Electricity distributors feed town districts through rings of 12 kV cable. For small indoor substations they need a factory-filled, SF6 gas insulated ring main unit that joins four three-core cables to one busbar. Each cable must be protected, isolated and earthed separately, and switched on the spot or remotely, also by hand when the battery is flat. Wrong operations must be barred mechanically, and a cable's cover must stay locked until that cable is earthed. Drives must be replaceable without losing gas. Gas from an internal fault must leave at the rear.

Front covers and ring current transformers are bought separately; the covers need M6 fixing points. The maker is a switchgear firm with machining, welding, sheet-metal, cast-resin and plating shops, a vacuum furnace and a test hall, and has suppliers of castings, forgings, pressings, mouldings, springs and electrical devices.

| Item | Target or limit |
|---|---|
| Volume | 200 units a year |
| Factory cost | EUR 15,000 at most |
| Rating | 12 kV, 630 A, 50 Hz; 20 kA, 50 kA peak |
| Withstand | 42 kV for one minute, 75 kV impulse |
| Standards | IEC 62271-100, -102, -200 |
| Width, depth, height | 2,400, 900, 1,900 mm at most |
| Mass | 850 kg at most, lifted by crane |
| Cable plugs | EN 50181 type C, M16; at least 500 mm above floor |
| Cable | 76 mm over the sheath |
| Station earth | two M10 bolts, 30 mm apart, on 30 mm flat bar |
| Control supply | 48 V DC |
| Ready to close again | within 10 s |
| Hand effort, isolating and earthing | 150 N at most on a 300 mm handle |
| Gas | sealed for 30 years, no refilling |

# The design

**Loads behind the ratings**

1. *Short circuit.* I set the phases 150 mm apart. At 50 kA peak, two parallel conductors then push each other with 2×10⁻⁷ × 50,000² / 0.15 = 3,300 N per metre. Long copper runs need bracing.
2. *Gas.* I fill to 0.4 bar above atmosphere. The tank's upper front, 1,982 × 640 mm, then carries 0.04 × 1,982 × 640 = 51 kN. A higher filling would shorten the gaps but thicken every wall.
3. *Hands.* Somebody will lean on a blocked handle, so the operating shafts are sized for 80 N m.

**One room of gas for four bays**

4. *A single tank.* Four separate tanks would confine a fault to one bay. They also need three busbar crossings, each with three phases and two bushings: 18 more bushings and six more end plates. The cost limit decides for one tank with plain busbars through it.
5. *Poles one behind another.* Three poles side by side would fill most of a 500 mm bay, and their shafts would lie across it and need angle drives to the front. In a row from front to back they use the depth, and one shaft from the front works all three.
6. *A stepped tank.* The front steps back from 245 to 392 mm at a height of 675 mm. This leaves a cable compartment with the bushings 580 mm above the floor.
7. *Stainless 304, 3 mm.* It is welded without paint, and it is practically non-magnetic, so 630 A through each bushing hole doesn't heat the wall as it would in mild steel. Bulkheads between bays and flat-bar ribs divide the front. Its largest panel, 240 × 500 mm, sees about 0.5 × 0.04 × 240² / 3² = 128 MPa. The ends are 8 mm and need no ribs: with the gas at 60 °C they see about 0.49 × 0.059 × 543² / 8² = 133 MPa.
8. *A way out for a fault.* A 140 mm rupture disc in the floor opens into a channel behind the cable compartments. Its rear cover has 144 slots of 200 × 10 mm, 19 times the disc's area.

**Breaking the current and storing the energy for it**

9. *Vacuum interrupters in the gas.* Breaking in the SF6 itself would put arc products into gas that must last 30 years. The contacts part by 9 mm. The yoke travels 12.5 mm, so 3.5 mm remains to squeeze the contact springs from about 1.5 to 2.3 kN.
10. *A spring drive.* A magnetic actuator has fewer pieces, but can't close with a flat battery. The closing spring (29.2 N/mm) is squeezed from 27 to 77 mm: 790 to 2,250 N over 50 mm, or 76 J. The contact springs take 20 J and the opening spring 16 J. The spring crank is also a flywheel, and winds spare energy back.
11. *Charging.* The motor gives 110 rpm and 2.5 N m. Gears of 78:18 and 82:18 slow it 19.7 times, to 33° a second. The charge takes 192°, and the ratchet may first run 60° free: 252 / 33 = 7.6 s. Spring and friction ask for about 44 N m at the camshaft; by hand, a crank on the second gear stage needs 44 / 4.56 = 10 N m.
12. *Half-shaft latches.* One holds the charged spring, the other the closed breaker. A coil or a push button turns each.

**Isolating and earthing with the same blades**

13. *Three positions.* Separate isolating and earthing switches need an interlock between them. One set of blades can't be in two places. Two hand shafts drive it through a Geneva fork, 45° each.
14. *Closing speed independent of the hand.* A shared spring strut passes dead centre, and slotted hubs let the shaft run ahead of the handle. As the blades close, this happens after 13° of their 45°, before they touch. As they open, off load, the hand moves them for the first 32°. The spring peaks at about 18 N m, or 60 N on the handle.
15. *Interlocks.* A closed breaker's slide covers the isolating shaft. A bar stops closing while the blades are between positions or the handle is on the isolating hub. The cover bolt lifts fully only when the cable is earthed.
16. *Copper.* Busbars are 40 × 8 mm (2.0 A/mm²) and cable links 32 × 8 mm (2.5 A/mm²). Laminate spacers brace the two long links. The busbars span 500 mm between poles and see 3.3 × 500² / 12 / 427 = 161 MPa at peak current, so hard copper must be specified.

**What 200 units a year pays for**

- Cabinet: 2 mm galvanised sheet, and painted sheet for the doors, laser cut and folded. Press tools for each panel would not pay.
- Mechanism plates and levers: laser cut, with fitting holes reamed or broached. This asks for flat parts in layers.
- Shafts and pins: turned; driving flats and hexagons milled.
- Bushings, pole housings and push rods: cast epoxy. At 2,400 of each a year they earn moulds. Clamp halves (1,600) are injection moulded.
- Disconnector contacts, blades and links: copper, silver plated.
- Interrupters: an alumina tube, turned copper stems and sintered contacts, brazed in our vacuum furnace.
- Bought: motors, coils, switches, relays, meters, seals, bushes, sprag clutches, dampers, rupture disc, gauge and fasteners.

**Order of assembly**

1. Spot weld and rivet the base.
2. Weld the tank's front, bulkheads, seats and right end.
3. Fit the bushings from the front, and seals, poles, busbars, links and blades through the open back, roof and left end. Choose a shim for each pole, so that the three touch together.
4. Weld in the stays, then roof and back. Slide in fresh desiccant, and weld on the left end.
5. Evacuate in a chamber that is pumped down with the tank, leak test and fill.
6. Lower the tank onto the base; fit end walls and sills.
7. Slide each bench-built drive onto its coupling, then tighten three M8 screws.
8. Add posts, ceiling, relay box and doors; wire and test.

**Check against the brief**

- Volume: not shown. The processes suit it, but the furnace hours for 2,400 interrupters a year have to be worked out.
- Cost: not costed; parts and hours must be priced against the EUR 15,000. The single tank, folded sheet, repeated bays and catalogue devices serve it; the many small mechanism pieces work against it.
- Rating: to be tested, for temperature rise, breaking and peak current.
- Withstand: to be tested. The tight places are 36.5 mm from the front busbar to a bulkhead's window, and 39 mm across the open disconnector, from blade to fixed contact.
- IEC standards: to be tested.
- Size: met. Width is 2,093 mm over the earth bar, depth 816 mm over the knobs, height 1,715 mm.
- Mass: met by estimate, 680 kg, or about 720 kg with the thicker tank sheet and ribs asked for below; 18% more would still pass. To be weighed. Four lugs on the tank's roof take the crane's slings.
- Cable plugs: met, type C with M16, at 580 mm.
- Cable: missed. The clamp's bore is 76 mm, but its halves meet before they squeeze the sheath; their faces must be cut back.
- Station earth: met, two 11 mm holes 30 mm apart in 30 × 5 mm bar.
- Control supply: met, 48 V throughout.
- Remote switching: missed. The door's selector and the relay work the coils, but no wires for remote commands are fitted. Before release, each bay must get wired terminals for them, live only with the selector at remote.
- Ready again: 7.6 s by calculation, to be tested. Rated motor torque gives 2.5 × 19.7 = 49 N m before gear losses, against 44 needed, which is a thin margin; the model's 44 after losses leave none, so a stronger motor must be chosen.
- Hand effort: to be tested; contact friction adds to the spring's 60 N.
- Gas life: to be tested. Eight rotating lip seals are the price of drives outside the tank; their ageing and the leak rate allowed need a calculation first.
- Drives replaceable without losing gas: met; the disconnector's comes out only after the breaker's.
- Operation with a flat battery: met, by crank, buttons and handle.
- Interlocks: to be tested.
- Rearward venting: to be tested. The disc opens at 2 bar, where even a 4 mm front panel would see 360 MPa and yield; whether the seams hold until then must be calculated beforehand.
- Cover fixings: met, eight M6 rivet nuts a bay.

There are three weaknesses. A gas leak puts all four bays out of service; the buyer must still be asked whether that will do. The thin tank can't stand a vacuum with air outside: the front panel would see 128 × 1 / 0.4 = 320 MPa, hence the chamber, which the maker still has to buy. And gas at 60 °C reaches 1.4 × 333 / 293 − 1 = 0.59 bar, or 189 MPa in that panel, close to the sheet's proof stress of about 210 MPa, so the pressure test must include it. That is too little margin beside people: before release, the tank's front and back must become 4 mm sheet, which brings 189 × 3² / 4² = 106 MPa, and the ribs must become thicker. The model still has the 3 mm sheet and the thinner ribs, and lacks the terminals for remote commands. As drawn, the lower front rib has a section modulus of about 1,400 mm³ with its strip of sheet, and would see 0.059 × 228 × 500² / 12 / 1,400 = 200 MPa. The chamber stays, as a vacuum would still mean 180 MPa.

design.py (build123d, millimetres) builds the pieces and their assembly, and ends with product, the parts list, where each made piece names the folder of its shop programs. Its other words: bodies: what moves as one, the first standing still; joins: how the copies of a body hold; joints: a tree, each at 0 in the pose drawn; stops: copies that meet at the end of a range; loops: pins that close a linkage; couples: gears, screws, belts and cables; followers: pushed along until they touch; springs: their two ends; order: each copy with the way it comes from, and how far; show: about six seconds of the product at work; yearly: how many are made in a year; spec: the ratings, loads, sizes and flows of such a product; drives: what moves each axis; tools: tool points with their payload; harnesses: wires and cables with their ends, holds and runs, cut to length; fills: oil, gas, sand, potting or vacuum in a vessel, not drawn. Part 1 of 7:

FILE: design.py
import math
from collections import defaultdict
from contextlib import contextmanager

from build123d import *


def polar(radius, angle, about=(0, 0)):
    return (about[0] + radius * math.cos(math.radians(angle)), about[1] + radius * math.sin(math.radians(angle)))


def offset_to(spot, origin):
    return (spot[0] - origin[0], spot[1] - origin[1], *spot[2:])


def around(origin, spots):
    return [(origin[0] + u, origin[1] + v) for u, v in spots]


def heading(start, end):
    return math.degrees(math.atan2(end[1] - start[1], end[0] - start[0]))


# ---------------------------------------------------------------- sizes
# A spot is (x from the middle of its bay, height). Angles run anticlockwise, seen from the front.
ORIGIN = (0, 0)
SIDES = (-1, 1)
PRESS, TIGHT, SQUEEZE, PLAY, FLOAT = 0.03, 0.06, 0.1, 0.05, 0.2  # interference in reamed bores, in others and in plastic; running clearance; end float
CLEAR = {4: 4.5, 5: 5.5, 6: 6.6, 8: 9, 10: 11, 12: 13}  # the hole that passes each screw
WELD_GAP, TIE_HOLE, PILOT_HOLE, STUD_HOLE, RIVET_NUT_HOLE = 0.2, 5, 5, 10, 9

# Cabinet
BAY, BAY_COUNT = 500, 4
BAYS = [BAY * (n - (BAY_COUNT - 1) / 2) for n in range(BAY_COUNT)]
SEAMS = [x + BAY / 2 for x in BAYS[:-1]]
DEPTH, HEIGHT = 790, 1320
SHEET, RELIEF, TAB = 2, 5, 26
SLIT, SLIT_TIE = 1.5, 3  # the cut round a knock-out and each neck that holds it
BEND_RADIUS = {0.8: 0.8, 1: 1, 2: 2, 3: 4, 4: 5, 5: 7, 8: 10}  # by thickness
BAY_HALF, INSIDE = (BAY - SHEET) / 2, (BAY_COUNT * BAY - SHEET) / 2
PAN, PAN_HOLES = 25, 13
PAN_LIP = 30  # the deepest return that clears the gooseneck punch
PAN_TOP_LIP, TAB_INSET, SLOT_W = 13, 14, 4
WALL_FRONT_HOLES, WALL_REAR_HOLES = [38 + 248 * n for n in range(6)], (40, 280, 380, 525, 775, 1025)  # heights
WALL_SLOTS = [(14, (200, 1156)), (14, (200, 1181)), (32, (200, 334))]  # length, then y and z
WALL_HATCH, WALL_HATCHES = (34, 30), [(97, 962), (141, 962)]
WALL_KNOCKOUT, WALL_KNOCKOUTS = 108, [(205, 148), (590, 148)]
WALL_HOLES = [(312, 469), (312, 499), (285, 211), (285, 348), (253, 188), (253, 252), (188, 777), (188, 804), *[(y, z) for y in (176, 206) for z in (186, 484)]]
WALL_TAB, WALL_TABS = (16, 28), [(176, z) for z in (148, 608)]
BACK_HATCH, BACK_HATCH_Z = (220, 120), 359
BACK_SLOT_W, BACK_SLOT_LONG, BACK_SLOTS = 13, 12, [(s * 65, z) for s in SIDES for z in (152, 248)]
BACK_HOLES = [(s * x, z) for s in SIDES for x, z in ((106, 477), (106, 461), (100, 430), *[(218, z + step) for z in (105, 285, 465) for step in (0, 14)])]
BACK_TAB, BACK_TAB_AT, BACK_EYE, BACK_EYE_AT = (52, 14), (194, 157), 12, (198, 64)
VENT, VENT_X, VENT_Z, VENT_PITCH, VENT_COUNT = (200, 10), 112, 90, 20, 18  # in the rear cover
CHANNEL_WINDOW, CHANNEL_RIVETS = (290, 350), [(15, z) for z in (60, 260, 460)]
PARTITION_FLANGE_Z, PARTITION_SLOTS = 84, [(184, 337), (172, 188)]
PARTITION_HOLES = [*[(254, z) for z in (189, 203, 252, 266)], (176, 484), (206, 484), (191, 435), (206, 188), (345, 59)]
RIVET_HOLE, TAPPING_HOLE = 4.9, 3.8
PLINTH_Y, PLINTH_TOP, FLOOR_Y, FLOOR_Z = 2, 96, 64, 26
POST_Y, POST_FACE, POST_LEG, POST_TOP = 22, 16, 42, 1304
POST_RIVET_Y, POST_RIVETS, POST_TOP_RIVET = 50, (130, 630), (BAY_HALF - 14, 48)
POST_HOLES = (266, 281, 444, 458, 709, 796, 819, 872, 1016)
POST_SILL_EAR = [(POST_FACE, 614), (46, 642, 3), (46, 675), (36, 675), (24, 693, 4), (POST_FACE, 693)]
POST_TOP_EAR = [(POST_FACE, 1271), (27, 1271, 2), (33, POST_TOP), (POST_FACE, POST_TOP)]
POST_WIDE_FACE, POST_NOTCH, POST_NOTCH_DEEP, POST_NOTCH_HOLES = 23, (723, 762), 12, [(13, 711), (13, 775)]
SILL_LIP, SILL_NOTCH, SILL_NOTCH_Y = 20, (-18, 112), 64
POST_NUTS = [(13, 1281), (13, 682), (33, 646)]  # in from the bay's side, height
PANEL_NUTS = [(15, 989), (15, 952)]
SILL_RIVETS = [(100, 660), (199, 660)]
CEILING_RIVETS = [(100, 1302), (205, 1302)]
FLOOR_RIVETS = [(y, 12) for y in (300, 510, 740)]
BACK_RIVETS = [(414, z) for z in (58, 104, 417, 468)]
COVER_RIVETS = [(770, z) for z in (70, 450)]
PARTITION_SCREWS = [(-14, 98), (-14, 441)]
ANCHORS = [(s * 940, y) for s in SIDES for y in (110, 320)]  # all reached from the cable compartments
LOOM, LOOM_TIES, TIE_BAR_Z = (-228, 205), (1250, 1190, 1068, 946, 836, 724), 1006  # x and y of the upright loom
LOOM_WAY, LOOM_HOLE = (-216, LOOM[1]), 40  # where it passes sill and ceiling
CABLE_Y, CABLE_D, CABLE_HOLE = 240, 76, 104
CLAMP_Z, CLAMP_BOLTS, CLAMP_DEEP, CLAMP_EAR = 105, 110, 50, 20
CLAMP_W, CLAMP_H, CLAMP_WALL, CLAMP_RIB, DRAFT = 160, 56, 4, 14, 1
CLAMP_SHOULDER, CLAMP_CROWN, CLAMP_BOSS, CLAMP_FILLET = 24, 52, 20, 1
BRACKET_W, BRACKET_H, BRACKET_LIP, BRACKET_FOOT, BRACKET_ARCH = 204, 104, 18, 30, (132, 44)
BOOT_OUTSIDE = [(0, 44), (26, 44), (28, 36), (36, 34), (38, 27), (46, 25), (48, 18), (55, 16), (57, 6), (63, 3), (63, 0)]
BOOT_INSIDE = [(CABLE_HOLE / 2 - 3, -6), (CABLE_HOLE / 2 - 3, 12), (45, 15.5), (43, 22.5), (35, 24.5), (33, 31.5), (25, 33.5), (23.5, 41), (0, 41)]
BRACKET_RIVETS = [(s * 84, 17) for s in SIDES]
PANEL, PANEL_Y, PANEL_W, PANEL_H, PANEL_PITCH = (-158, 1075), 8, 136, 148, 64
PANEL_SCREWS = [(-238, PANEL[1] + s * 61) for s in SIDES]
INDICATOR_W, INDICATOR_H, INDICATOR_DEEP = 96, 48, 60
PHASE_LAMPS, RESET = (-34, -19, -4), (-32, -6)
INDICATOR_CUT, PANEL_LIP, PANEL_FOOT = (92, 45), 14, 20  # the cut-out of IEC 61554
FAULT_LAMPS, POWER_LAMP = [(-11, 3), (-11, -11), (2, 3), (12, 3), (22, 3)], (16, 18)
TEST_SOCKETS = [(u, v) for u in (13, 23, 33) for v in (3, -8)]
FIBRE_SOCKETS = [(s * u, 0) for s in SIDES for u in (24, 37)]  # for three phase sensors and an earth fault sensor

# Relay box
BOX_DEPTH, BOX_HIGH, ROOF_HIGH, BOX_LIP = 280, 395, 392, 16
BOX_RIVETS = [(264, z) for z in (40, 200, 360)] + [(y, 376) for y in (60, 155)]
DIVIDER_RIVETS = [(15, 100), (15, 378)]  # the upper one takes the roof as well
BOX_END_HOLES, BOX_KNOCKOUT, BOX_KNOCKOUT_AT = (50, 348), 48, (135, 54)
LOCK_SLOT, LOCK_SLOT_Y, LOCK_CAM_Y, LOCK_CAM_T, LOCK_CAM_REACH, LOCK_SQUARE = (10, 76), 27, 22.2, 3, 52, 7
DOOR_W, DOOR_H, DOOR_DEEP, DOOR_Z, DOOR_SWING = 490, 352, 18, 1515, 120
HINGE_X, HINGE_Y, HINGE_PITCH, HINGE_LEAF_SCREW, HINGE_FOOT_SCREW = -244, -5, 212, 16, 38
METER_ROW = [(-139 + 89 * n, 121) for n in range(4)]  # from the door's middle
CONTROL_ROW = [(-123 + 81 * n, -101) for n in range(4)]
RELAY, LOCK = (-5, 0), (197, 0)
LEGEND, LEGEND_FRAME, LEGEND_T, LEGEND_DROP = (50, 18), 2, 2, 42  # a holder under each meter and control
SELECTOR_SWING, SELECTOR_AT = 90, (0, 45, -45, 0)  # upright is remote, half way local, and the two ends trip and close
METER, METER_CUT, LAMP_HOLE = 48, 45, 22.5  # IEC 61554 and IEC 60947-5-1
RELAY_CUT = (172, 66)
RELAY_KEYS = [(u, v) for u in (50, 65) for v in (-16, -2, 12)]
RELAY_FACE, RELAY_WINDOW, RELAY_WINDOW_AT, RELAY_LAMPS = (184, 76), (94, 47), (-8, 0), [(-67, 17 - 8.5 * n) for n in range(5)]
METER_DIAL, POINTER_PIVOT, POINTER_TIP, ZERO_SCREW = 41, (5, -6), (-15, -7), (13, -12)
THERMOSTAT_LAMPS, THERMOSTAT_KNOB, TRIP_LINK_CUT, TRIP_LINK_PITCH = [(-14, 13), (-6, 13)], (14, 12), (14, 36), 32
BACKS = {"Ammeter": 42, "Thermostat": 60, "Relay": 95, "Trip link": 30, "Lamp": 38, "Selector body": 40}  # behind the door's face
STRIP, STRIP_PITCH, CURRENT_PITCH, RELAY_STRIPS = 12, 5, 9.5, (-50, 35)  # terminal strips
BRIDGE_Y, BRIDGE_XS, BRIDGE_ZS, BRIDGE_W, DOOR_EARTH = 26, (-205, 150), (-52, 58), 12, (-135, 12)
BRIDGE_FOOT, BRIDGE_RUNG, GLAND_HOLE, GLAND_BORE = 16, 30, 20.3, 8.4
RAIL_X, RAIL_Z, RAIL_LONG, RAIL_RIVETS, RAIL_FACE = 31, 1520, 425, 400, BOX_DEPTH - SHEET - 7.5
TERMINALS_X, BREAKER_X, HEATER_X, TERMINAL_PITCH, CLAMP_DEPTH = -65, 61, 205, 5.2, 19
BREAKER_W, ALARM_W = 35.6, 9
ALARM_X, BRANCH_XS = BREAKER_X - (BREAKER_W + ALARM_W) / 2, {"motor": BREAKER_X + 36, "heater": BREAKER_X + 72}
TERMINAL_H, BREAKER_H, HEATER_H = 48, 85, 100
TERMINAL_NETS = ["M1", "M2", "M3", "P1", "P2", "P3", *["STAR"] * 6, *["PE"] * 3, "CLOSE", "TRIP", "ON", "OFF", "SERVICE", "EARTHED", "HEAT",
                 "+48V heater", *["0V heater"] * 2, *["+48V"] * 6, *["0V"] * 4]
LACING, LACING_D, FEED_WAY, GLAND = (265, 1630), 6, (246, 1595), (BAYS[-1] + 220, 1615)  # y and z twice, then x and z

# Tank
WALL, END_WALL = 3, 8  # the ends carry the gas pressure without ribs
TANK_Y, TANK_REAR, TANK_TOP, TANK_FLOOR, STEP_Y, STEP_Z = 245, 788, 1315, 495, 392, 675
TANK_HALF, TANK_BACK = INSIDE - END_WALL, TANK_REAR - WALL
TANK_STUDS = [(y, z) for y in (295, 760) for z in (698, 1276)]
PLATE_STUDS, STUD_PLATE_T = [(430, 1293), (555, 1293)], 5
RIB, RIB_DEEP, FRONT_RIBS, ROOF_RIBS, FLOOR_RIB = 6, 25, (915, 1130), (320, 475, 630), 565
LUG_T, LUG_W, LUG_H, LUG_EYE, LUG_EYE_Z = 8, 120, 78, 26, 38
LUGS = [(x, y) for x in SEAMS[::2] for y in ROOF_RIBS[::2]]  # each where a rib crosses a bulkhead
BULKHEAD_WINDOWS = [(266, 700, 940, 1095), (470, 710, 580, 870)]  # from y to y and from z to z
BOSS_D, BOSS_FOOT, BOSS_THREAD = 18, 32, 16
LOOM_BAR_W, LOOM_BAR_FACE, LOOM_BAR_END, LOOM_BAR_FOOT, TIE_BAR = 12, LOOM[1] + 11, 14, 20, (8, 25)
SEAL_D, SEAL_SPIGOT, SEAL_RIM, SEAL_DEEP, SEAL_LIP, SEAL_BUSH_END = 35, 45, 50, 14, 3, 16
PORT_D, PORT_SPIGOT, PORT_BORE = 22, 16, 10
PORT_SEAL = (20.57, 13.74, 2.03)  # bonded seal G1/4
SEAL_NECK, SEAL_LEAD = 6, 4.5  # a neck and a cone lead each shaft through its seal's lips
DRIER_Y, DRIER_W, DRIER_LONG, DRIER_H = 690, 82, 110, 25
DRIER = Pos(DRIER_LONG / 2 - TANK_HALF, DRIER_Y, TANK_FLOOR + WALL) * Rot(0, 0, 90)
DRIER_VENT, DRIER_VENT_PITCH = (56, 5), 14
GAUGE, GAUGE_Y = (-185, 1231), 88
FILLER, FILLER_Y = (-110, 1075), 210
BURST, BURST_BORE, BURST_BOLTS = (BAYS[(BAY_COUNT - 1) // 2], 655), 140, 176  # x and y in the floor
BURST_D, BURST_SPIGOT, BURST_T, BURST_FOIL, BURST_RING, BURST_SCREWS = 196, 150, 18, 0.5, 5, 8
O_CORD, O_GROOVE_DEEP, BUSHING_O_RING, BURST_O_RING = 3.5, 2.7, 75, 150
BUSHING_Z, BUSHING_PITCH, BUSHING_TIP, BUSHING_TAIL, BUSHING_FLANGE = 580, 125, 120, 70, 10
BUSHING_XS = [BUSHING_PITCH * n for n in (1, 0, -1)]
CONE_TIP, CONE_FOOT, CONE_LONG, CONE_COLLAR, CONE_THREAD = 46, 56, 90, 70, 29  # EN 50181 type C
BUSHING_RIM, BUSHING_LUG, CONDUCTOR_D, CONDUCTOR_HEAD = 100, 24, 25, 32
BUSHING_PLATE_W, BUSHING_PLATE_SPAN, BUSHING_PLATE_T, BUSHING_PLATE_HOLE = 376, (-58, 80), 4, 86
SCREEN_D, SCREEN_T, SCREEN_LONG, TAB_X, TAB_Y, TAB_TIP = 43, 0.8, 45, -3, -16, 52
TAP_TIES = [(x - 50, 72) for x in BUSHING_XS]
BUSHING_SCREWS = [(x, s * 46) for s in SIDES for x in (-174, -62.5, 62.5, 174)]
SEAT_W, SEAT_H, SEAT_T, SEAT_POCKET, SEAT_HOLE = 366, 110, 11, 100.5, 62
SEAT_FACE = FLOAT - BUSHING_FLANGE  # the flanges stand proud of it, so that the plate clamps them

# Switches in the tank
POLE_PITCH, POLE_MID = 150, 510
POLE_YS = [POLE_MID + POLE_PITCH * n for n in (-1, 0, 1)]
BOTTLE_Z, BOTTLE_D, BOTTLE_H, STEM_D, STEM_TOP, CONTACT_GAP = 875, 72, 130, 22, 169, 9
ENVELOPE, ENVELOPE_WALL, ENVELOPE_RIB, BOTTLE_FLANGE, GUIDE_RIM = (6, 118), 5, 6, 2, 1.5  # heights in the bottle run from its seat
SHIELD, SHIELD_D, SHIELD_T, SHIELD_HOLE, SHIELD_BEND = (28, 88), 56, 0.8, 40, 3
SHIELD_GAP, SKIRT_D, SKIRT_H, SKIRT_T = 0.7, 68, 4, 0.8  # at brazing heat the steel outgrows the ceramic by 0.5
CONTACT_Z, CONTACT_D, CONTACT_T, SPIGOT_D, SPIGOT_H, STEM_NECK, STEM_FOOT = 52, 42, 8, 16, 3, 26, 36
BELLOWS_Z, BELLOWS_D, BELLOWS_BORE, BRAZE_GAP = 83, 38, 27, 0.1
STEM_STUD, STEM_FLATS = 16, 19
BLOCK_Z, BAR, BAR_EDGE, CRADLE_WEB, CRADLE_TOP, BEAM_X = 144, 8, 3, -48, 262, 72
CRADLE_EAR, CRADLE_KEY, INSERT_D, BEAM_HALF, BEAM_HIGH = 15, 4, 19, 96, 63
PUSH_ROD, WIPE_SHIM, CONTACT_SPRING, ROD_THREAD = 71, 1, 50, 19
ROD_TOP = STEM_TOP + WIPE_SHIM + PUSH_ROD
ROD_ENDS = (Pos(), Pos(0, 0, PUSH_ROD) * Rot(180, 0, 0))
THROW, TOGGLE, YOKE_DROP, YOKE, YOKE_HALF, YOKE_STROKE = 24, 40, 51, 30, 185, 13
POLE_SHAFT, POLE_NECK, POLE_NECK_LONG, POLE_CRANK_T, POLE_PIN, REAR_JOURNAL = 35, 30, 6, 15, 12, 15
REAR_FLOAT = 2  # takes up the stray and shrinkage of the welded tank; the gas holds each shaft against its front bush
TONGUE_FACE, BLADE_FOLLOW = CRADLE_WEB - 1.5, 1.2  # a pair of blades can close by so much more than its contacts are thick
STAY_Y, BLADE_OFF, BLADE_REACH, BLADE_T, BLADE_PIN, BLADE_HEX, BLADE_STEP = 761, 48, 109, 5, 72, 24, 45
BLADE_HOLE, BLADE_COLLAR, BLADE_SPRING, KEYHOLE, BLADE_LEAD, BLADE_LEAD_AT = 6.6, 10, 17, 13, 2, 30
BLADE_FACES = [y + BLADE_OFF - BAR / 2 for y in POLE_YS]
SLEEVE_D, SLEEVE_BORE, SLEEVE_FLOAT, SPACER_D, SPACER_THREAD = 36, 28, 0.3, 30, 20
EARTH_X, EARTH_Y, EARTH_Z, EARTH_BAR = 46, 290, 681, 5
EARTH_END, EARTH_HOLES = INSIDE + 70, (15, 45)  # the bar's end outside the right wall, and its holes from there, to DIN 43673
EARTH_W, EARTH_PIN_D, EARTH_PIN_FOOT, EARTH_ARM, SCREEN_EARTH_X = 30, 40, 30, (58, 28), -160
EARTH_OFFSET, EARTH_THREAD = 14, 20  # the rail's bolt stands so far behind the bar's
BUSBAR_W, BLOCK_W, BLOCK_T, TONGUE_W, TERMINAL_W, TERMINAL_DROP, BAND_D, BAND_H = 40, 40, 20, 26, 36, 24, STEM_D + 1.5, 12
CRADLE_HALF, CRADLE_WALL, CRADLE_FLOOR, CRADLE_REAR, CRADLE_WEB_T, CRADLE_EAR_HALF, CRADLE_RIBS = 54, 10, 22, 33, 8, 86, (176, 198, 220)
ROD_D, ROD_SEAT, SHED_D, SHEDS = 30, 36, 46, (15, 31, 47)
ROD_INSERT_D, ROD_INSERT_LONG, ROD_INSERT_NECK = 18, 27, (15, 10)  # the neck's diameter and length
CONTACT_SLOTS, CONTACT_SLOT_W, CONTACT_SLOT_ROOT, CONTACT_SLOT_LEAN = 4, 2.5, 12, 55
PIN, PIN_EYE, EYE_T, TRUNNION, YOKE_HOLE, CRANK_SEAT = 10, 10.1, 8, 16, 12.5, 26
BEAM_WINDOW, STAY_T, STAY_XS, STAY_ZS = (90, 110), 4, (-100, 130), (TANK_FLOOR + WALL, TANK_TOP - WALL)
STAY_WINDOWS = [(-65, 95, 870, 1110), (-65, 45, 700, 845)]
STUB_D, STUB_FORK, STUB_PILOT, BLADE_HUB = 40, (36, 56), 12, 50
LINK_X, LINK_W, LINK_EYE, LINK_BORE, LINK_MITRE, LINK_STEP, LINK_DROP = 85, 32, 52, 28.2, 30, (42, 70), 50
LINK_SPACERS = [(LINK_X, z) for z in (-52, -192)]  # from the blade shaft

# Both mechanisms. Depths run back from the front plate's face.
DRIVE_Y, PLATE, REAR_PLATE = 100, 5, 52
BACK = REAR_PLATE + PLATE
SHAFT, SEAT, SEAT_FLAT, HEX, BUSH_HOLE, BUSH_FLANGE = 20, 24, 10.5, 17, 23, 1.5
SHOULDERS = (PLATE + BUSH_FLANGE + FLOAT, REAR_PLATE - BUSH_FLANGE - FLOAT)
COUPLING, SHAFT_END = (77, 108), 92
PILLAR, PILLAR_END, POST_END = 14, 10, 7
SLIDE_FACE, WING_FACE = -60, -86
FIXING = 14  # a coil's or limit switch's screw and peg, each side of its middle
PILLAR_HEAD, RIVET_HEAD, POST_D, POST_NECK, POST_SLOT, COUPLING_D = 13, 1.5, 12, 8, 8.3, 30
SPINDLE, SPINDLE_FLAT, SPINDLE_THREAD, COLLAR, SWITCH_CAM_T = 10, 4, 10, 28, 6  # a shaft's thin front end carries its cam and flag
KEY_HOLE, TIE_INSET = 15, 6  # the key reaches a rear screw through the front plate
FOOT_HOLE = 10  # a drive floats on its screws until its coupling has centred it
CROSS_PIN, CROSS_PIN_LONG, STRUT_SEAT = 6, 26, 22
# A spring strut: its heads (eye, spring seat, eye's thickness), the lands of rod and tube, and the tube's bore and its depth
STRUT_HEAD, STRUT_ROD, STRUT_TUBE, STRUT_BORE = (18, 25, EYE_T), [(15, 30), (10 - 2 * PLAY, 100)], [(15, 90)], (10, 68)
CLOSING_HEAD, CLOSING_ROD, CLOSING_TUBE, CLOSING_BORE = (32, 34, 10), [(21, 34), (12 - 2 * PLAY, 150)], [(21, 125)], (12, 84)

# Breaker mechanism
MAIN, CAMSHAFT, PIVOT, TRIP, CLOSE, AUX, ANCHOR = (3, 1232), (66, 1068), (8, 1114), (58, 1176), (62, 1132), (-54, 1226), (73, 1287)
MODULE, BACKLASH, PINION, MOTOR_WHEEL, CAM_WHEEL = 1.5, 0.1, 18, 78, 82
PIVOT_END, PIVOT_HOLE, ANCHOR_END, FREEWHEEL, MOTOR_HUB, MOTOR_RIM = 12, 14, 20, 47, 56, 7
BACKSTOP, BACKSTOP_BORE, BACKSTOP_RACE, BACKSTOP_SPAN = 62, 30, 40, (48, 64)  # CSK30
BACKSTOP_SEAT, BACKSTOP_FLANGE, BACKSTOP_LIP, BACKSTOP_SCREWS = 70, 92, 55, [polar(41, a) for a in (80, 190, 300)]
PAWL_HOOKS, PAWL_PIN, HOOK_GROOVE = (12.5, 8), 6, 1  # the pins on which the pawl's spring hangs
CHARGER_AT, MOTOR_AT = 8, 87
CAM_WHEEL_AT = CHARGER_AT + 180 / CAM_WHEEL
CHARGER = polar(MODULE * (PINION + CAM_WHEEL) / 2, CHARGER_AT, CAMSHAFT)
MOTOR = polar(MODULE * (PINION + MOTOR_WHEEL) / 2, MOTOR_AT, CHARGER)
MOTOR_SCREWS = [polar(20, a) for a in (0, 180)]
ROLLER, ROLLER_ARM, ROLLER_AT, LEVER_SWING = 19, 58, -57.5, 28
LINK_ARM, LINK_AT, MAIN_ARM, MAIN_AT, MAIN_SWING = 50, 194, 35, 200, 40.5
LINK_FOOT, LINK_HEAD = polar(LINK_ARM, LINK_AT, PIVOT), polar(MAIN_ARM, MAIN_AT, MAIN)
OPENING_ARM, OPENING_AT, OPENING_ANCHOR, OPENING_ANCHOR_END, OPENING_LAYER = 32, 85, (170, 1250), 12, 67
OPENING_PIN = polar(OPENING_ARM, OPENING_AT, MAIN)
DAMPER_ARM, DAMPER_NOSE, DAMPER_LAYER, DAMPER_PRESSED, DAMPER_BLOCK = 55, 12, 72, 11.5, (20, 54)
DAMPER_D, DAMPER_PITCH, DAMPER_LONG, DAMPER_THREAD, DAMPER_STROKE, DAMPER_TIP, DAMPER_NUT = 20, 1.5, 79, (-3, -71), 12.5, 22.5, 8
DAMPER, DAMPER_SCREWS = (42, MAIN[1] - DAMPER_ARM), [(0, s * 19) for s in SIDES]
# The closed breaker leans on the pawl's roller, along a line that passes 8 beside its pivot; the pawl's tail leans on the trip shaft
PAWL, PAWL_ARM, PAWL_AT, PAWL_OFFSET, PAWL_HOOK, PAWL_SEAT, PAWL_LAYER = (80, 1232), 32, 225, 8, 22, 16, 14
LATCHED, LATCH_RIM, LATCH_FLOOR, SECTOR = 39.5, 57, 48.8, (-31, 22)
PAWL_SPAN, PAWL_ROLLER = math.dist(MAIN, PAWL), polar(PAWL_ARM, PAWL_AT, PAWL)
PAWL_SWING = math.degrees(math.acos((PAWL_SPAN**2 + PAWL_ARM**2 - (LATCH_RIM + ROLLER / 2) ** 2) / (2 * PAWL_SPAN * PAWL_ARM))) + heading(PAWL, MAIN) - PAWL_AT
LATCH_AT = PAWL_AT - 180 - math.degrees(math.asin(PAWL_OFFSET / PAWL_ARM)) + LATCHED
LATCH_FACE = polar(math.dist(MAIN, PAWL_ROLLER), heading(MAIN, PAWL_ROLLER) + LATCHED - LATCH_AT)[0] - ROLLER / 2
BUFFER = polar(10 + 11, LINK_AT + 90, polar(30, LINK_AT, PIVOT))
CUT_OFF, THROWN_OUT, CHARGED, RISE, NOSE, CRANK, CRANK_AT = 179, 185, 192, (197, 307), 345, 25, -90  # cam angles and spring crank
FLYWHEEL_D, FLYWHEEL_FLATS, FLYWHEEL_NOTCH = 192, 128, (24, 56)  # the notch's width at its floor and at its mouth
RATCHET_D, RATCHET_TEETH, RATCHET_ROOT, RATCHET_FILLET, RATCHET_AT = 64, 6, 24, 4.5, 48
CLAW, CLAW_PIN, CLAW_T, CLAW_BACK, CLAW_TAIL, CLAW_TIP, CLAW_EYE, CLAW_EYE_D = (42, 0), 8, 6, 43, 21.5, 6, (10, 38), 2  # from the camshaft
CLAW_ANCHOR, THROW_OUT_D, THROW_OUT = (-34, 40), 8, polar(69, THROWN_OUT + 4, CAMSHAFT)
HALF_SHAFT, LATCH_SWING, BUTTON_ARM, BUTTON_STROKE, COIL_STROKE = 14, 15, 39, 10, 14
TRIP_BUTTON_AT, CLOSE_BUTTON_AT = -3, 234
TRIP_BUTTON, CLOSE_BUTTON = polar(BUTTON_ARM, TRIP_BUTTON_AT, TRIP), polar(BUTTON_ARM, CLOSE_BUTTON_AT, CLOSE)
CLOSE_HOOK_ARM, CLOSE_HOOK_AT, CLOSE_HOOK_LAYER, CLOSE_HOOK_HUB, CLOSE_HOOK_W, CLOSE_HOOK_EAR = 52, -25, -35, 16, 6, (7, 9.5)
CLOSE_HOOK, SLIDE_TAB_X, SLIDE_TAB_W = polar(-CLOSE_HOOK_ARM, CLOSE_HOOK_AT, CLOSE_BUTTON), 13.5, 10
SLIDE_TAB_Z = CLOSE_HOOK[1] + CLOSE_HOOK_HUB / 2
TRIP_COIL, TRIP_COIL_AT, CLOSE_COIL, CLOSE_COIL_AT, COIL_PIN = (101, 1250), 215, (110, 1063), 90, 47
MOTOR_SWITCH_AT = 203
MOTOR_SWITCH = polar(38, MOTOR_SWITCH_AT, CAMSHAFT)
FLAG_ARM, FLAG_AT, SLIDE_STROKE = 40, -25, 20
SLIDE_POSTS = [(-11, 1055), (-11, 1180)]
BREAKER_PILLARS = [(174, 1223), BUFFER, (26, 1289), (174, 1047)]
BREAKER_TIES = [(-22, 1135, 180), (-22, 1035, 180), (70, 1018, 270), (135, 1018, 270), (187, 1075, 0), (187, 1200, 0)]  # on the plate's edge, and the way out
BREAKER_FEET = [(165, 1195), (-65, 1150), (-42, 1035)]
STOP_LAYER, CAM_LAYER, LEVER_LAYER, LEVER_T, LINK_T, SPRING_LAYER, LATCH_LAYER = 9, 14, 27, 12, 6, 41, -20
PINION_LAYER, CLUTCH_LAYER, WHEEL_LAYER, CRANK_LAYER, CLOSING_LAYER = 62, BACK + BUSH_FLANGE + FLOAT, 73.5, 91, 121
GEAR_T, WHEEL_T, WHEEL_HUB, WHEEL_BUSH, CLAW_LAYER = 14, 11, CRANK_LAYER - FLOAT - WHEEL_LAYER, 15, CRANK_LAYER - FLOAT - CLAW_T
PINION_SPAN = (CLUTCH_LAYER + GEAR_T, WHEEL_LAYER + WHEEL_T - 1)
NOTCH, NOTCH_CORNER = (STOP_LAYER - 1, PAWL_LAYER + LEVER_T + 1), 0.5
CLUTCH_SEAT, BACKSTOP_JOURNAL = SHAFT + 0.02, BACKSTOP_BORE + 0.02  # n6
CLOSING_EYE = [CLOSING_LAYER + s * CLOSING_HEAD[2] / 2 for s in SIDES]
CLOSING_PIN = polar(CRANK, CRANK_AT, CAMSHAFT)
LATCH_HOOK, POST_GROOVE = polar(19, -100, TRIP), 2.5
CAM_HOLE, CAM_HOLES = 5.5, [polar(22, -80), polar(34, -120)]
LEVER_HOLES = [polar(38, -12), polar(21, MAIN_AT)]  # two screws hold the main lever while it is milled
PAWL_RIM, STOP_ROOT, STOP_REACH = math.dist(PAWL, TRIP) - 0.1, 40, math.dist(CAMSHAFT, CLOSE)
TAIL_AT = heading(PAWL, TRIP) - math.degrees(math.asin(HALF_SHAFT / 2 / PAWL_RIM))
RIM_CENTRE, TRIP_LEAN = polar(1.8, TAIL_AT - PAWL_SWING - 90), 4  # the pawl's rim falls toward its face, which lets go 4 degrees before coil or button bottoms
STOP_AT = heading(CAMSHAFT, CLOSE) - math.degrees(HALF_SHAFT / 2 / STOP_REACH) - CHARGED - 0.1
TRIP_SHAFT_AT, CLOSE_SHAFT_AT = heading(TRIP, PAWL) - TRIP_LEAN, heading(CLOSE, CAMSHAFT) - LATCH_SWING
MAIN_FRONT, MAIN_SHOULDER, CAMSHAFT_FRONT, CHARGER_FRONT, CHARGER_HEX, HALF_SHAFT_FRONT = -78, -62, -71, -76, 22, -58
CAM_T, CRANK_T, CRANK_W, LATCH_T, CLOSING_PIN_D, ROLLER_STUD = 12, 12, 34, 4, 16, 8
SPRING_PEG, PEG_SPAN, PEG_REACH = 5, (-2.5, 11), 3  # a small spring's peg, its ends from the groove, and the groove off a lever's face
CHARGER_CLIP, CLIP_GROOVE_W, MOTOR_CAM = -5.2, 1.3, (13.5, 17)
BUTTON_D, BUTTON_FRONT, BUTTON_BORE, BUTTON_POST, BUTTON_HEAD, CAP_D, CAP_T = 32, -90, 13, 8, (-76, -72), 24, 7
FLAG_D, FLAG_PIN, MOTOR_HOLE, MOTOR_SPIGOT, AUX_FIXING = 42, 6, 57, 22, 22
SLIDE_XS, SLIDE_JOGGLE, SLIDE_BACK, SLIDE_HOLE, SLIDE_HEAD_HOLES = (-25, 5), 1015, -32, (-12, 976), [(24, 1205), (0, 1131)]
BREAKER_HOLES, MOTOR_TIE_HOLES = [(35, 1187), (53, 1150), (96, 1149), (98, 1124), (94, 1028)], [(0, s * 21) for s in SIDES]
SHUTTER_XS, SHUTTER_ZS, SHUTTER_FACE, TIE_MOUNTS = (22, 70), (919, 962), -74, [(-10, 1038), (-10, 1163)]
SLIDE_HEAD = [(-25, 1025), (5, 1025), (5, 1196, 4), (48, 1202, 3), (48, 1224, 3), (12, 1224, 3), (6, 1214), (-25, 1214, 12)]
SLIDE_FOOT = [(-25, 1008), (-25, 967, 2), (103, 967, 3), (103, 1008, 3), (64, 1008, 2), (64, 986, 3), (5, 986, 3), (5, 1008)]
BREAKER_FRONT = [(4, 1302, 8), (126, 1302, 8), (132, 1284), (187, 1284, 12), (187, 1034, 10), (166, 1032), (160, 1018, 5), (-22, 1018, 6), (-22, 1062),
                 (-30, 1072, 5), (-30, 1100, 5), (-22, 1110), (-22, 1160, 10), (-85, 1186, 10), (-85, 1270, 6), (-26, 1270), (0, 1286)]
BREAKER_REAR = [(4, 1302, 8), (126, 1302, 8), (187, 1260, 12), (187, 1020, 12), (-56, 1020, 12), (-40, 1100), (-82, 1150, 14), (-22, 1215), (-22, 1270, 10)]

# Disconnector mechanism
BLADES, ISOLATOR, EARTHER = (85, 822), (62, 901), (62, 743)
HANDLE_SWING, LOST_MOTION, EARTHED_AT = 150, 90, 80  # a shaft's swing, how far it can run ahead of its hub, and the hub's turn that frees the cover bolt
GENEVA_ARM = math.dist(BLADES, ISOLATOR) * math.sin(math.radians(BLADE_STEP / 2))
TOGGLE_AT = (HANDLE_SWING / 2 - 90, HANDLE_SWING / 2 + 90)
TOGGLE_W, SWITCH_BUFFER, SWITCH_BUFFER_LONG, BUFFER_SLEEVE = 20, 36, 17, 40
SWITCH_PILLARS = [polar((TOGGLE_W + BUFFER_SLEEVE) / 2, a + 65 * s, polar(THROW, a, spot))
                  for spot, start in zip((ISOLATOR, EARTHER), TOGGLE_AT) for a, s in ((start, 1), (start - HANDLE_SWING, -1))]
SWITCH_TIES = [(-70, 940, 180), (-70, 885, 180)]
SWITCH_FEET = [(122, 975), (152, 700)]
STRAP_Y, STRAP_FEET, STRAP_EAR = 196, [(-65, 948), (-65, 797)], (-84, 748)
UPPER_WING, UPPER_WING_AT, LOWER_WING, LOWER_WING_AT = (134, 861), 128, (139, 774), 21
WING_CAM, WING_FLAT, WING_NOSE = 31, 22, 6
LOWER_NOSE_AT, UPPER_NOSE_AT = LOWER_WING_AT - 90, 88
BOLT_POSTS, BOLT_STROKE = [(17.5, 767), (14, 856)], 25
BOLT_SCREWS = [(BOLT_POSTS[0][0] + s * 10.5, 757) for s in SIDES]
BOLT_PINS = [(25, -54), (55, -54), (99, -66)]  # x, depth
GUIDE_SCREWS = [(s * 28, 43) for s in SIDES]
POSITION_SWITCH_AT = (180, 280)
POSITION_SWITCHES = [polar(51, a, BLADES) for a in POSITION_SWITCH_AT]
TOGGLE_LAYER, GENEVA_LAYER, FORK_LAYER = 8.5, 63, 71
TOGGLE_PINS = [polar(THROW, a, spot) for spot, a in zip((ISOLATOR, EARTHER), TOGGLE_AT)]
BLOCKING_LAYER, BLOCKING_T, BLOCKING_CAM, BLOCKING_LIFT, BLOCKING_NOSE = 43, 4, 30, 5, 3
BLOCKING_W, BLOCKING_TOP, BLOCKING_NECK, BLOCKING_POSTS = 18, 1002, (78, 88, 884, 920), [(BLADES[0], z) for z in (874, 975)]
BLOCKING_ELBOW, BLOCKING_FOOT, BLOCKING_GAP = (93, 1070), 36, 1.5
PROBE, PROBE_FACE, PROBE_STROKE, PROBE_CONE = polar(23.5, 125, ISOLATOR), -68, 18, 10
PROBE_PAD, PROBE_END, PROBE_D, PROBE_WAIST, PROBE_HEAD, PROBE_SEAT, PROBE_TIP = 17, 4, 6, 9, 12, 11, 2  # diameters
DETENT, DETENT_FACE, DETENT_HOLE, DETENT_D, DETENT_LONG, DETENT_BALL, DETENT_STROKE = (10, 815), -83.5, 4.5, 8, 9, 6.5, 1.9
DETENT_PRESSED = WING_FACE + SHEET + math.sqrt(DETENT_BALL**2 - DETENT_HOLE**2) / 2 - DETENT_BALL / 2 + DETENT_STROKE - DETENT_FACE
FORK_SLOTS = (heading(BLADES, ISOLATOR) - BLADE_STEP / 2, heading(BLADES, EARTHER) - 1.5 * BLADE_STEP)
GENEVA_AT = (FORK_SLOTS[0] - 90, FORK_SLOTS[1] + 2 * BLADE_STEP + 90 + HANDLE_SWING)
UPPER_WEB, LOWER_WEB, UPPER_HOOK, LOWER_HOOK, WING_LOOP, WING_SPRING = 19, 22, -10.3, -8, 2.7, -77
FOOT_Z, BOLT_Z = 686, 694
ISOLATOR_FRONT, EARTHER_FRONT, HANDLE_FLATS, HANDLE_GRIP, HUB_D, HUB_FLATS = -69, -90, 14, 18, 27, 24
HUB_BACK, HUB_PIN, HUB_FLOOR, HUB_NECK = -18, -28, -50, -55
TOGGLE_T, GENEVA_T, FORK_SLOT_W, FORK_SLOT_ROOT, FORK_GUARD, OUTPUT_WAIST = 10, 6, 11.4, 49, 54, (8, 39)
DISC_D, DISC_FACE, DISC_SEAT, DISC_STEP, DISC_BACK, DISC_MARKS, WING_TAIL = 65, -76, -74, -70, -62, [(s * 18, s * 14) for s in SIDES], -68
UPPER_WING_EDGE, UPPER_WING_SPAN, UPPER_WING_HOLES = [(119, 876), (113, 895), (95, 901, 2), (88, 930, 3), (161, 916, 4), (147, 848, 4)], (-12, 35), [(7, (150, 908))]
LOWER_WING_EDGE, LOWER_WING_SPAN = [(168, 768, 4), (155, 714, 4), (75, 726, 2), (75, 751, 2), (118, 745, 2), (122, 764)], (-40, 8)
LOWER_WING_HOLES = [(7, (141, 746)), (3, (131, 760), (150, 729))]
GUIDE_FOOT, GUIDE_WEB, GUIDE_FACE, GUIDE_HOLE, GUIDE_RIGHT = 52, 29, -38, 30, 50  # from the shaft
UPPER_GUIDE_LEFT, UPPER_GUIDE_LOW, LOWER_GUIDE_LEFT, LOWER_GUIDE_TOP, LEDGE_RIGHT, LEDGE_Z, LEDGE_FRONT = -126, -30, -38, 22, -58, -43, -72
UPPER_GUIDE_HOLES, UPPER_GUIDE_SCREW, LOWER_GUIDE_HOLE, SMALL_HOLE = [(-114, -17), (-60, -17), (19, -25)], (34, -25), (34, 13), 4
FOOT_FLANGE, FOOT_XS, FOOT_DEPTHS, FOOT_CHEEK, CHEEK_HOLES = (8, 118), (-19, 133), (-78, -22), 92, [(-42, 25), (-42, 46)]
BOLT_XS, BOLT_TOE, BOLT_DEPTHS, BOLT_NOTCH, BOLT_PIN_D, BOLT_PIN_LONG, BOLT_PIN_END = (2, 76), 110, (-78, -44), (706, 716), 12, 52, 6
BOLT_EDGE = [(33, 716, 3), (33, 848, 3), (59, 849, 2), (59, 872, 3), (42, 897, 2), (33, 897, 2), (2, 866, 3)]
SWITCH_FRONT = [(-70, 1000, 5), (140, 1000, 5), (140, 885), (148, 875), (148, 845, 5), (128, 830), (128, 802), (151, 788, 5), (151, 762, 5), (118, 748),
                (118, 690, 4), (6, 690, 4), (6, 740), (-36, 782, 10), (-36, 840), (-70, 858, 6)]
SWITCH_REAR = [(-20, 1000, 8), (138, 1000, 8), (138, 730), (166, 712, 6), (166, 682, 6), (-24, 682, 4), (-102, 748, 8), (-88, 764, 8), (-44, 764, 4), (-50, 935, 10)]
STRAP_EDGE = [(-84, 960, 10), (-48, 960, 10), (-48, 780), (-29, 765), (-29, 684, 4), (-83, 684, 6), (-83, 718), (-110, 748, 8), (-84, 776)]
SWITCH_HOLES, STRAP_HOLES = [(-58, 985), (-52, 966), (98, 990), (112, 961), (128, 955)], [(-72, 912), (-72, 824)]

# Where the mechanisms' shafts go on in the tank
THROW_AT = -math.degrees(math.asin((THROW**2 + YOKE_DROP**2 - TOGGLE**2) / (2 * THROW * YOKE_DROP)))
CRANK_PIN, WRIST = polar(THROW, THROW_AT, MAIN), (MAIN[0], MAIN[1] - YOKE_DROP)
BEAM = (MAIN[0], BOTTLE_Z + CRADLE_TOP)
TANK_HEX = (DRIVE_Y + SHAFT_END + 1 - TANK_Y, DRIVE_Y + COUPLING[1] - TANK_Y)  # from the tank's face
TANK_SHOULDERS = (SEAL_BUSH_END + FLOAT, STAY_Y - BUSH_FLANGE - REAR_FLOAT - TANK_Y)

# ---------------------------------------------------------------- sketches and features
PLANES = {"x": (Plane.YZ, 1), "y": (Plane.XZ, -1), "z": (Plane.XY, 1)}


def poly(*corners, origin=ORIGIN):
    """An outline through corners (u, v), or (u, v, radius) where they are rounded."""
    corners = [offset_to(c, origin) for c in corners]
    with BuildSketch() as outline:
        Polygon(*[c[:2] for c in corners], align=None)
        for corner in corners:
            if len(corner) > 2 and corner[2]:
                fillet(outline.vertices().sort_by_distance((*corner[:2], 0))[0], corner[2])
    return outline.sketch


def box(u0, u1, v0, v1, radius=0):
    return poly((u0, v0, radius), (u1, v0, radius), (u1, v1, radius), (u0, v1, radius))


def rect(width, height, at=ORIGIN, radius=0):
    return box(at[0] - width / 2, at[0] + width / 2, at[1] - height / 2, at[1] + height / 2, radius)


def discs(diameter, *spots, origin=ORIGIN):
    with BuildSketch() as outline:
        with Locations(*[offset_to(s, origin) for s in spots or [origin]]):
            Circle(diameter / 2)
    return outline.sketch


def lever(hub, *eyes):
    """Circles (u, v, radius), each eye tied to the hub by its two tangents."""
    with BuildSketch() as outline:
        for eye in eyes:
            way, spread = heading(hub, eye), math.degrees(math.acos((hub[2] - eye[2]) / math.dist(hub[:2], eye[:2])))
            a, b, c, d = [polar(end[2], way + s * spread, end) for end, s in ((hub, -1), (eye, -1), (eye, 1), (hub, 1))]
            with BuildLine():
                Line(a, b)
                ThreePointArc(b, polar(eye[2], way, eye), c)
                Line(c, d)
                ThreePointArc(d, polar(hub[2], way + 180, hub), a)
            make_face()
    return outline.sketch


def slot(width, start, end):
    return lever((*start, width / 2), (*end, width / 2))


def hexagon(across, angle=0):
    return poly(*[polar(across / math.sqrt(3), angle + 60 * n) for n in range(6)])


def beyond(distance, angle=0, size=40):
    """What a flat takes away, so far from the axis in that direction."""
    return box(distance, distance + size, -size, size).rotate(Axis.Z, angle)


def dee(diameter, angle=0):
    """A bore with one driving flat, which lies at 0.4 diameters from the axis."""
    with BuildSketch() as outline:
        Circle(diameter / 2)
        add(beyond(0.4 * diameter, angle), mode=Mode.SUBTRACT)
    return outline.sketch


def gear(teeth, angle=0):
    """20 degree involute teeth, the first at that angle."""
    pitch = MODULE * teeth / 2
    base, root, tip = pitch * math.cos(math.radians(20)), pitch - 1.25 * MODULE, pitch + MODULE
    involute = lambda r: math.tan(math.acos(base / r)) - math.acos(base / r)
    half = lambda r: math.degrees((math.pi * MODULE / 2 - BACKLASH) / (2 * pitch) + involute(pitch) - involute(max(r, base)))
    radii = [max(base, root) + (tip - max(base, root)) * n / 4 for n in range(5)]
    edges = []
    for n in range(teeth):
        middle = angle + 360 * n / teeth
        for side in SIDES:
            edges.append(Edge.make_spline([Vector(polar(r, middle + side * half(r))) for r in radii]))
            if base > root:
                edges.append(Edge.make_line(*[polar(r, middle + side * half(r)) for r in (root, base)]))
        edges.append(Edge.make_three_point_arc(*[polar(tip, middle + s * half(tip)) for s in (-1, 0, 1)]))
        edges.append(Edge.make_line(polar(root, middle + half(root)), polar(root, middle + 360 / teeth - half(root))))
    return Face(Wire.combine(edges)[0])


def pad(axis, start, end, *outlines, less=(), mode=Mode.ADD):
    """Sketches outlines square to the axis (x: y, z; y: x, z; z: x, y) and extrudes them from start to end."""
    plane, way = PLANES[axis]
    with BuildSketch(plane.offset(way * start)) as section:
        add(outlines)
        if less:
            add(less, mode=Mode.SUBTRACT)
    extrude(section.sketch, amount=way * (end - start), dir=plane.z_dir, mode=mode)


def cut(axis, start, end, *outlines, less=()):
    pad(axis, start, end, *outlines, less=less, mode=Mode.SUBTRACT)


def tap(axis, start, end, size, *spots):
    """Blind threads from start to end; the core hole goes two pitches further."""
    cut(axis, start, end + math.copysign(math.ceil(2 * COARSE[size]), end - start), discs(TAP_DRILL[size], *spots))
    cut(axis, start, end, discs(size, *spots))

def bent(points, thick, radius):
    """The corners of a sheet's section. The points lie on the face that is outside the first bend."""
    ways = [heading(a, b) for a, b in zip(points, points[1:])]
    turns = [0, *[(b - a + 180) % 360 - 180 for a, b in zip(ways, ways[1:])], 0]
    side, near, far = math.copysign(1, turns[1]), [], []
    for point, way, turn in zip(points, [ways[0], *ways], turns):
        outer = turn * side > 0
        near.append((*point, turn and radius + thick * outer))
        far.append((*polar(thick / math.cos(math.radians(turn / 2)), way + turn / 2 + 90 * side, point), turn and radius + thick * (not outer)))
    return [*near, *far[::-1]]


def fold(axis, start, end, *points, thick=SHEET):
    """Folded sheet, seen along the axis."""
    pad(axis, start, end, poly(*bent(points, thick, BEND_RADIUS[thick])))


def end_tabs(axis, start, end, half, face, reach):
    """Relieves a web at x = -half and half, and folds a tab there from its face to reach."""
    cut(axis, start - SHEET, end + SHEET, *[box(s * (half - RELIEF), s * half, face - RELIEF, face + RELIEF) for s in SIDES])
    fold(axis, start, end, (-half, reach), (-half, face), (half, face), (half, reach))


def turn(axis, *profile, mode=Mode.ADD):
    """Revolves a profile of (radius, place along the axis) about y or z."""
    plane, about = {"y": (Plane.XY, Axis.Y), "z": (Plane.XZ, Axis.Z)}[axis]
    revolve(plane * poly(*profile), about, mode=mode)


def steps(axis, start, *lands, edge=0.5):
    """A stepped round piece from start, each land (diameter, where it ends), with both ends chamfered."""
    way = math.copysign(edge, lands[0][1] - start)
    rim = [(d / 2, at) for (d, end), begin in zip(lands, [start, *[land[1] for land in lands]]) for at in (begin, end)]
    (first, _), (last, end) = rim[0], rim[-1]
    turn(axis, (0, start), (first - edge, start), (first, start + way), *rim[1:-1], (last, end - way), (last - edge, end), (0, end))


def blend(piece, radius=4.5):
    """Rounds the inside corners of a milled outline."""
    fillet([edge for edge in piece.edges().filter_by(Axis.Y) if edge.is_interior], radius)


def flat_piece(thick, *outlines, less=(), axis="y"):
    with BuildPart() as piece:
        pad(axis, 0, thick, *outlines, less=less)
    return piece.part


def ring(outer, bore, length, axis="y"):
    return flat_piece(length, discs(outer), less=[discs(bore)], axis=axis)


def pin(start, *lands, axis="y", edge=0.5):
    with BuildPart() as piece:
        steps(axis, start, *lands, edge=edge)
    return piece.part


def mirrored(piece, plane=Plane.YZ):
    with BuildPart() as other:
        mirror(piece, plane)
    return other.part


# ---------------------------------------------------------------- standard parts
G_QUARTER = 13.16  # ISO 228
COARSE = {4: 0.7, 5: 0.8, 6: 1, 8: 1.25, 10: 1.5, 12: 1.75, 16: 2, G_QUARTER: 1.337}
TAP_DRILL = {4: 3.3, 5: 4.2, 6: 5, 8: 6.8, 10: 8.5, 12: 10.2, 16: 14, G_QUARTER: 11.8}
FLANGE_HEADS = {8: (13, 18, 8.1), 10: (15, 22.3, 9.2), 12: (16, 26.6, 11.5)}  # DIN 6921: flats, flange, height
WASHER_HEADS = {10: (16, 6.4, 23, 2.5), 12: (18, 7.5, 29, 3)}  # DIN 6900-5: flats, height, washer and its thickness
PAN_HEADS = {4: (8, 3.1), 4.8: (9.1, 3.9), 5: (9.5, 3.7), 6: (12, 4.6)}
# The closing spring gives 76 J; of these the three contact springs (1500 N at touch) take 20.5 and the opening spring 15.7, and the flywheel winds what is left back in.
# The contacts meet at 0.7 to 0.8 m/s. The cam gives pawl and trip shaft 15 ms or more to set, and they need 12; this holds for bush friction from 0.03 to 0.15.
# Open, that spring lifts the yoke with 740 N, against 540 N of gas pressure, bellows and weight.
SPRINGS = {  # wire, outside, active coils, free length, ends (closed ones are ground)
    "Closing spring": (6, 34, 20, 227, "closed"), "Opening spring": (4, 25, 18.5, 161, "closed"), "Pawl spring": (2.5, 18, 21, 81, "hooks"), "Latch spring": (1.3, 14.5, 15, 45, "hooks"),
    "Hook spring": (1.2, 14, 15, 42, "hooks"), "Claw spring": (0.6, 6, 42, 35, "hooks"), "Probe spring": (0.6, 8, 8, 34, "closed"),
    "Wing spring": (0.6, 6, 48, 40, "hooks"), "Button spring": (0.9, 11, 6, 24, "closed"), "Toggle spring": (4.5, 25, 14, 122, "closed"),
    "Contact spring": (6.3, 32, 3.75, 56, "closed"), "Blade spring": (2.8, 16, 2.5, 21, "closed")}


def make_spring(name, fitted):
    wire, outer, *_, ends = SPRINGS[name]
    radius = (outer - wire) / 2
    inset = min(1.65, 1 + math.sqrt(1.9 * wire / radius)) * radius * (ends == "hooks")
    with BuildPart() as coil:
        pad("z", inset, fitted - inset, discs(outer), less=[discs(outer - 2 * wire)])
        if inset:
            with Locations((0, 0, radius), (0, 0, fitted - radius)):
                Torus(radius, wire / 2, rotation=(90, 0, 0))
            pad("z", 0, fitted, rect(2 * outer, 2 * outer), mode=Mode.INTERSECT)
    return coil.part


def make_flange_bolt(size, length):
    flats, flange, high = FLANGE_HEADS[size]
    with BuildPart() as bolt:
        steps("z", -length, (size, 0), (flange, 1.5))
        pad("z", 1.5, high, hexagon(flats))
    return bolt.part


def make_contact_bolt(size, length):
    """Its captive conical washer, drawn pressed flat, keeps a copper joint tight as it warms and cools"""
    flats, high, washer, thick = WASHER_HEADS[size]
    with BuildPart() as bolt:
        steps("z", thick - length, (size, 0), (washer, thick))
        pad("z", thick, thick + high, hexagon(flats))
    return bolt.part


def make_flange_nut(size):
    flats, flange, _ = FLANGE_HEADS[size]
    with BuildPart() as nut:
        pad("z", 0, 1.5, discs(flange), less=[discs(size)])
        pad("z", 1.5, size, hexagon(flats), less=[discs(size)])
    return nut.part


def make_pan_screw(size, length):
    head, high = PAN_HEADS[size]
    with BuildPart() as screw:
        turn("z", (0, -length), (size / 2, -length), (size / 2, 0), (head / 2, 0), (head / 2, 0.45 * high), (0.3 * head, high), (0, high))
        cut("z", high / 2, high, rect(size, 1), rect(1, size))
    return screw.part


def make_earth_screw():
    """Its captive toothed washer lies on the ring terminal."""
    screw = make_pan_screw(5, 12)
    with BuildPart() as both:
        add(Pos(0, 0, 1) * screw)
        pad("z", 0, 1, poly(*[polar(5 - n % 2, 15 * n) for n in range(24)]))
    return both.part


def make_cap_screw(size, length):
    with BuildPart() as screw:
        steps("z", -length, (size, 0), (1.5 * size + 1, size))
        cut("z", size / 2, size, hexagon(0.75 * size))
    return screw.part


def make_blind_rivet(grip):
    with BuildPart() as rivet:
        turn("z", (1.4, 1.8), (3, 1.6), (4.9, 0.6), (4.9, 0), (2.4, 0), (2.4, -grip), (3.5, -grip), (2.4, -grip - 4.5), (1.4, -grip - 4.5))
    return rivet.part


def make_rivet_nut():
    with BuildPart() as nut:
        turn("z", (3.6, 1.5), (6.5, 1.5), (6.5, 0), (4.5, 0), (4.5, -11), (3, -11), (3, -4.5), (3.6, -4.5))
    return nut.part


def make_weld_stud():
    return pin(0, (9, 1), (8, 20), axis="z")


def make_bush(bore=SHAFT, outer=BUSH_HOLE, length=10, flange=(30, BUSH_FLANGE)):
    with BuildPart() as bush:
        steps("z", -length, (outer, 0), flange, edge=0.3)
        cut("z", -length, flange[1], discs(bore))
    return bush.part


# DIN 471, by shaft: groove, thickness, width opposite the gap, height and width of the lugs, plier holes, and the gap between the lugs as fitted
CIRCLIPS = {20: (19, 1.2, 2.6, 4, 4, 2, 3.6), 12: (11.5, 1, 1.8, 3.3, 3.2, 1.7, 2.2)}
CIRCLIP_GROOVE = CIRCLIPS[SHAFT][0]


def make_circlip_ring(shaft):
    groove, thick, back, lug, wide, hole, gap = CIRCLIPS[shaft]
    inner = groove / 2  # it sits on the groove's floor
    across = gap / 2 + wide / 2  # from the middle to a plier hole
    with BuildPart() as ring:
        with BuildSketch() as flat:
            with Locations((0, 0.2 * back)):
                Circle(inner + 0.8 * back)  # off centre: the ring thins towards its lugs
            with Locations((-across, -0.6 * inner), (across, -0.6 * inner)):
                Rectangle(wide, inner + lug, align=(Align.CENTER, Align.MAX))
            Circle(inner + lug, mode=Mode.INTERSECT)
            Circle(inner, mode=Mode.SUBTRACT)
            Rectangle(gap, inner + 2 * lug, align=(Align.CENTER, Align.MAX), mode=Mode.SUBTRACT)
            fillet(flat.vertices(), 0.15 * back)
            down = math.sqrt((inner + lug - hole) ** 2 - across**2)
            with Locations((-across, -down), (across, -down)):
                Circle(hole / 2, mode=Mode.SUBTRACT)  # for the pliers
        extrude(amount=thick)
    return ring.part


def make_grommet(grip):
    with BuildPart() as grommet:
        steps("z", -grip - 2, (LOOM_HOLE + 5, -grip), (LOOM_HOLE, 0), (LOOM_HOLE + 5, 2), edge=1)
        cut("z", -grip - 2, 2, discs(LOOM_HOLE - 7))
    return grommet.part


# ---------------------------------------------------------------- cabinet
def end_pan(depth, height, top_lip):
    """An end wall's pan, open toward +x; its front flange is the corner post."""
    fold("z", 0, height, (PAN, PAN_LIP), (PAN, 0), (0, 0), (0, depth), (PAN, depth))
    cut("x", 0, PAN, *[box(PAN_LIP + SHEET, depth, z - RELIEF, z + RELIEF) for z in (0, height)])
    fold("y", PAN_LIP + 2 * SHEET, depth - RELIEF, (PAN, 0), (0, 0), (0, height), (PAN, height), *[(PAN, height - PAN_TOP_LIP)] * top_lip)
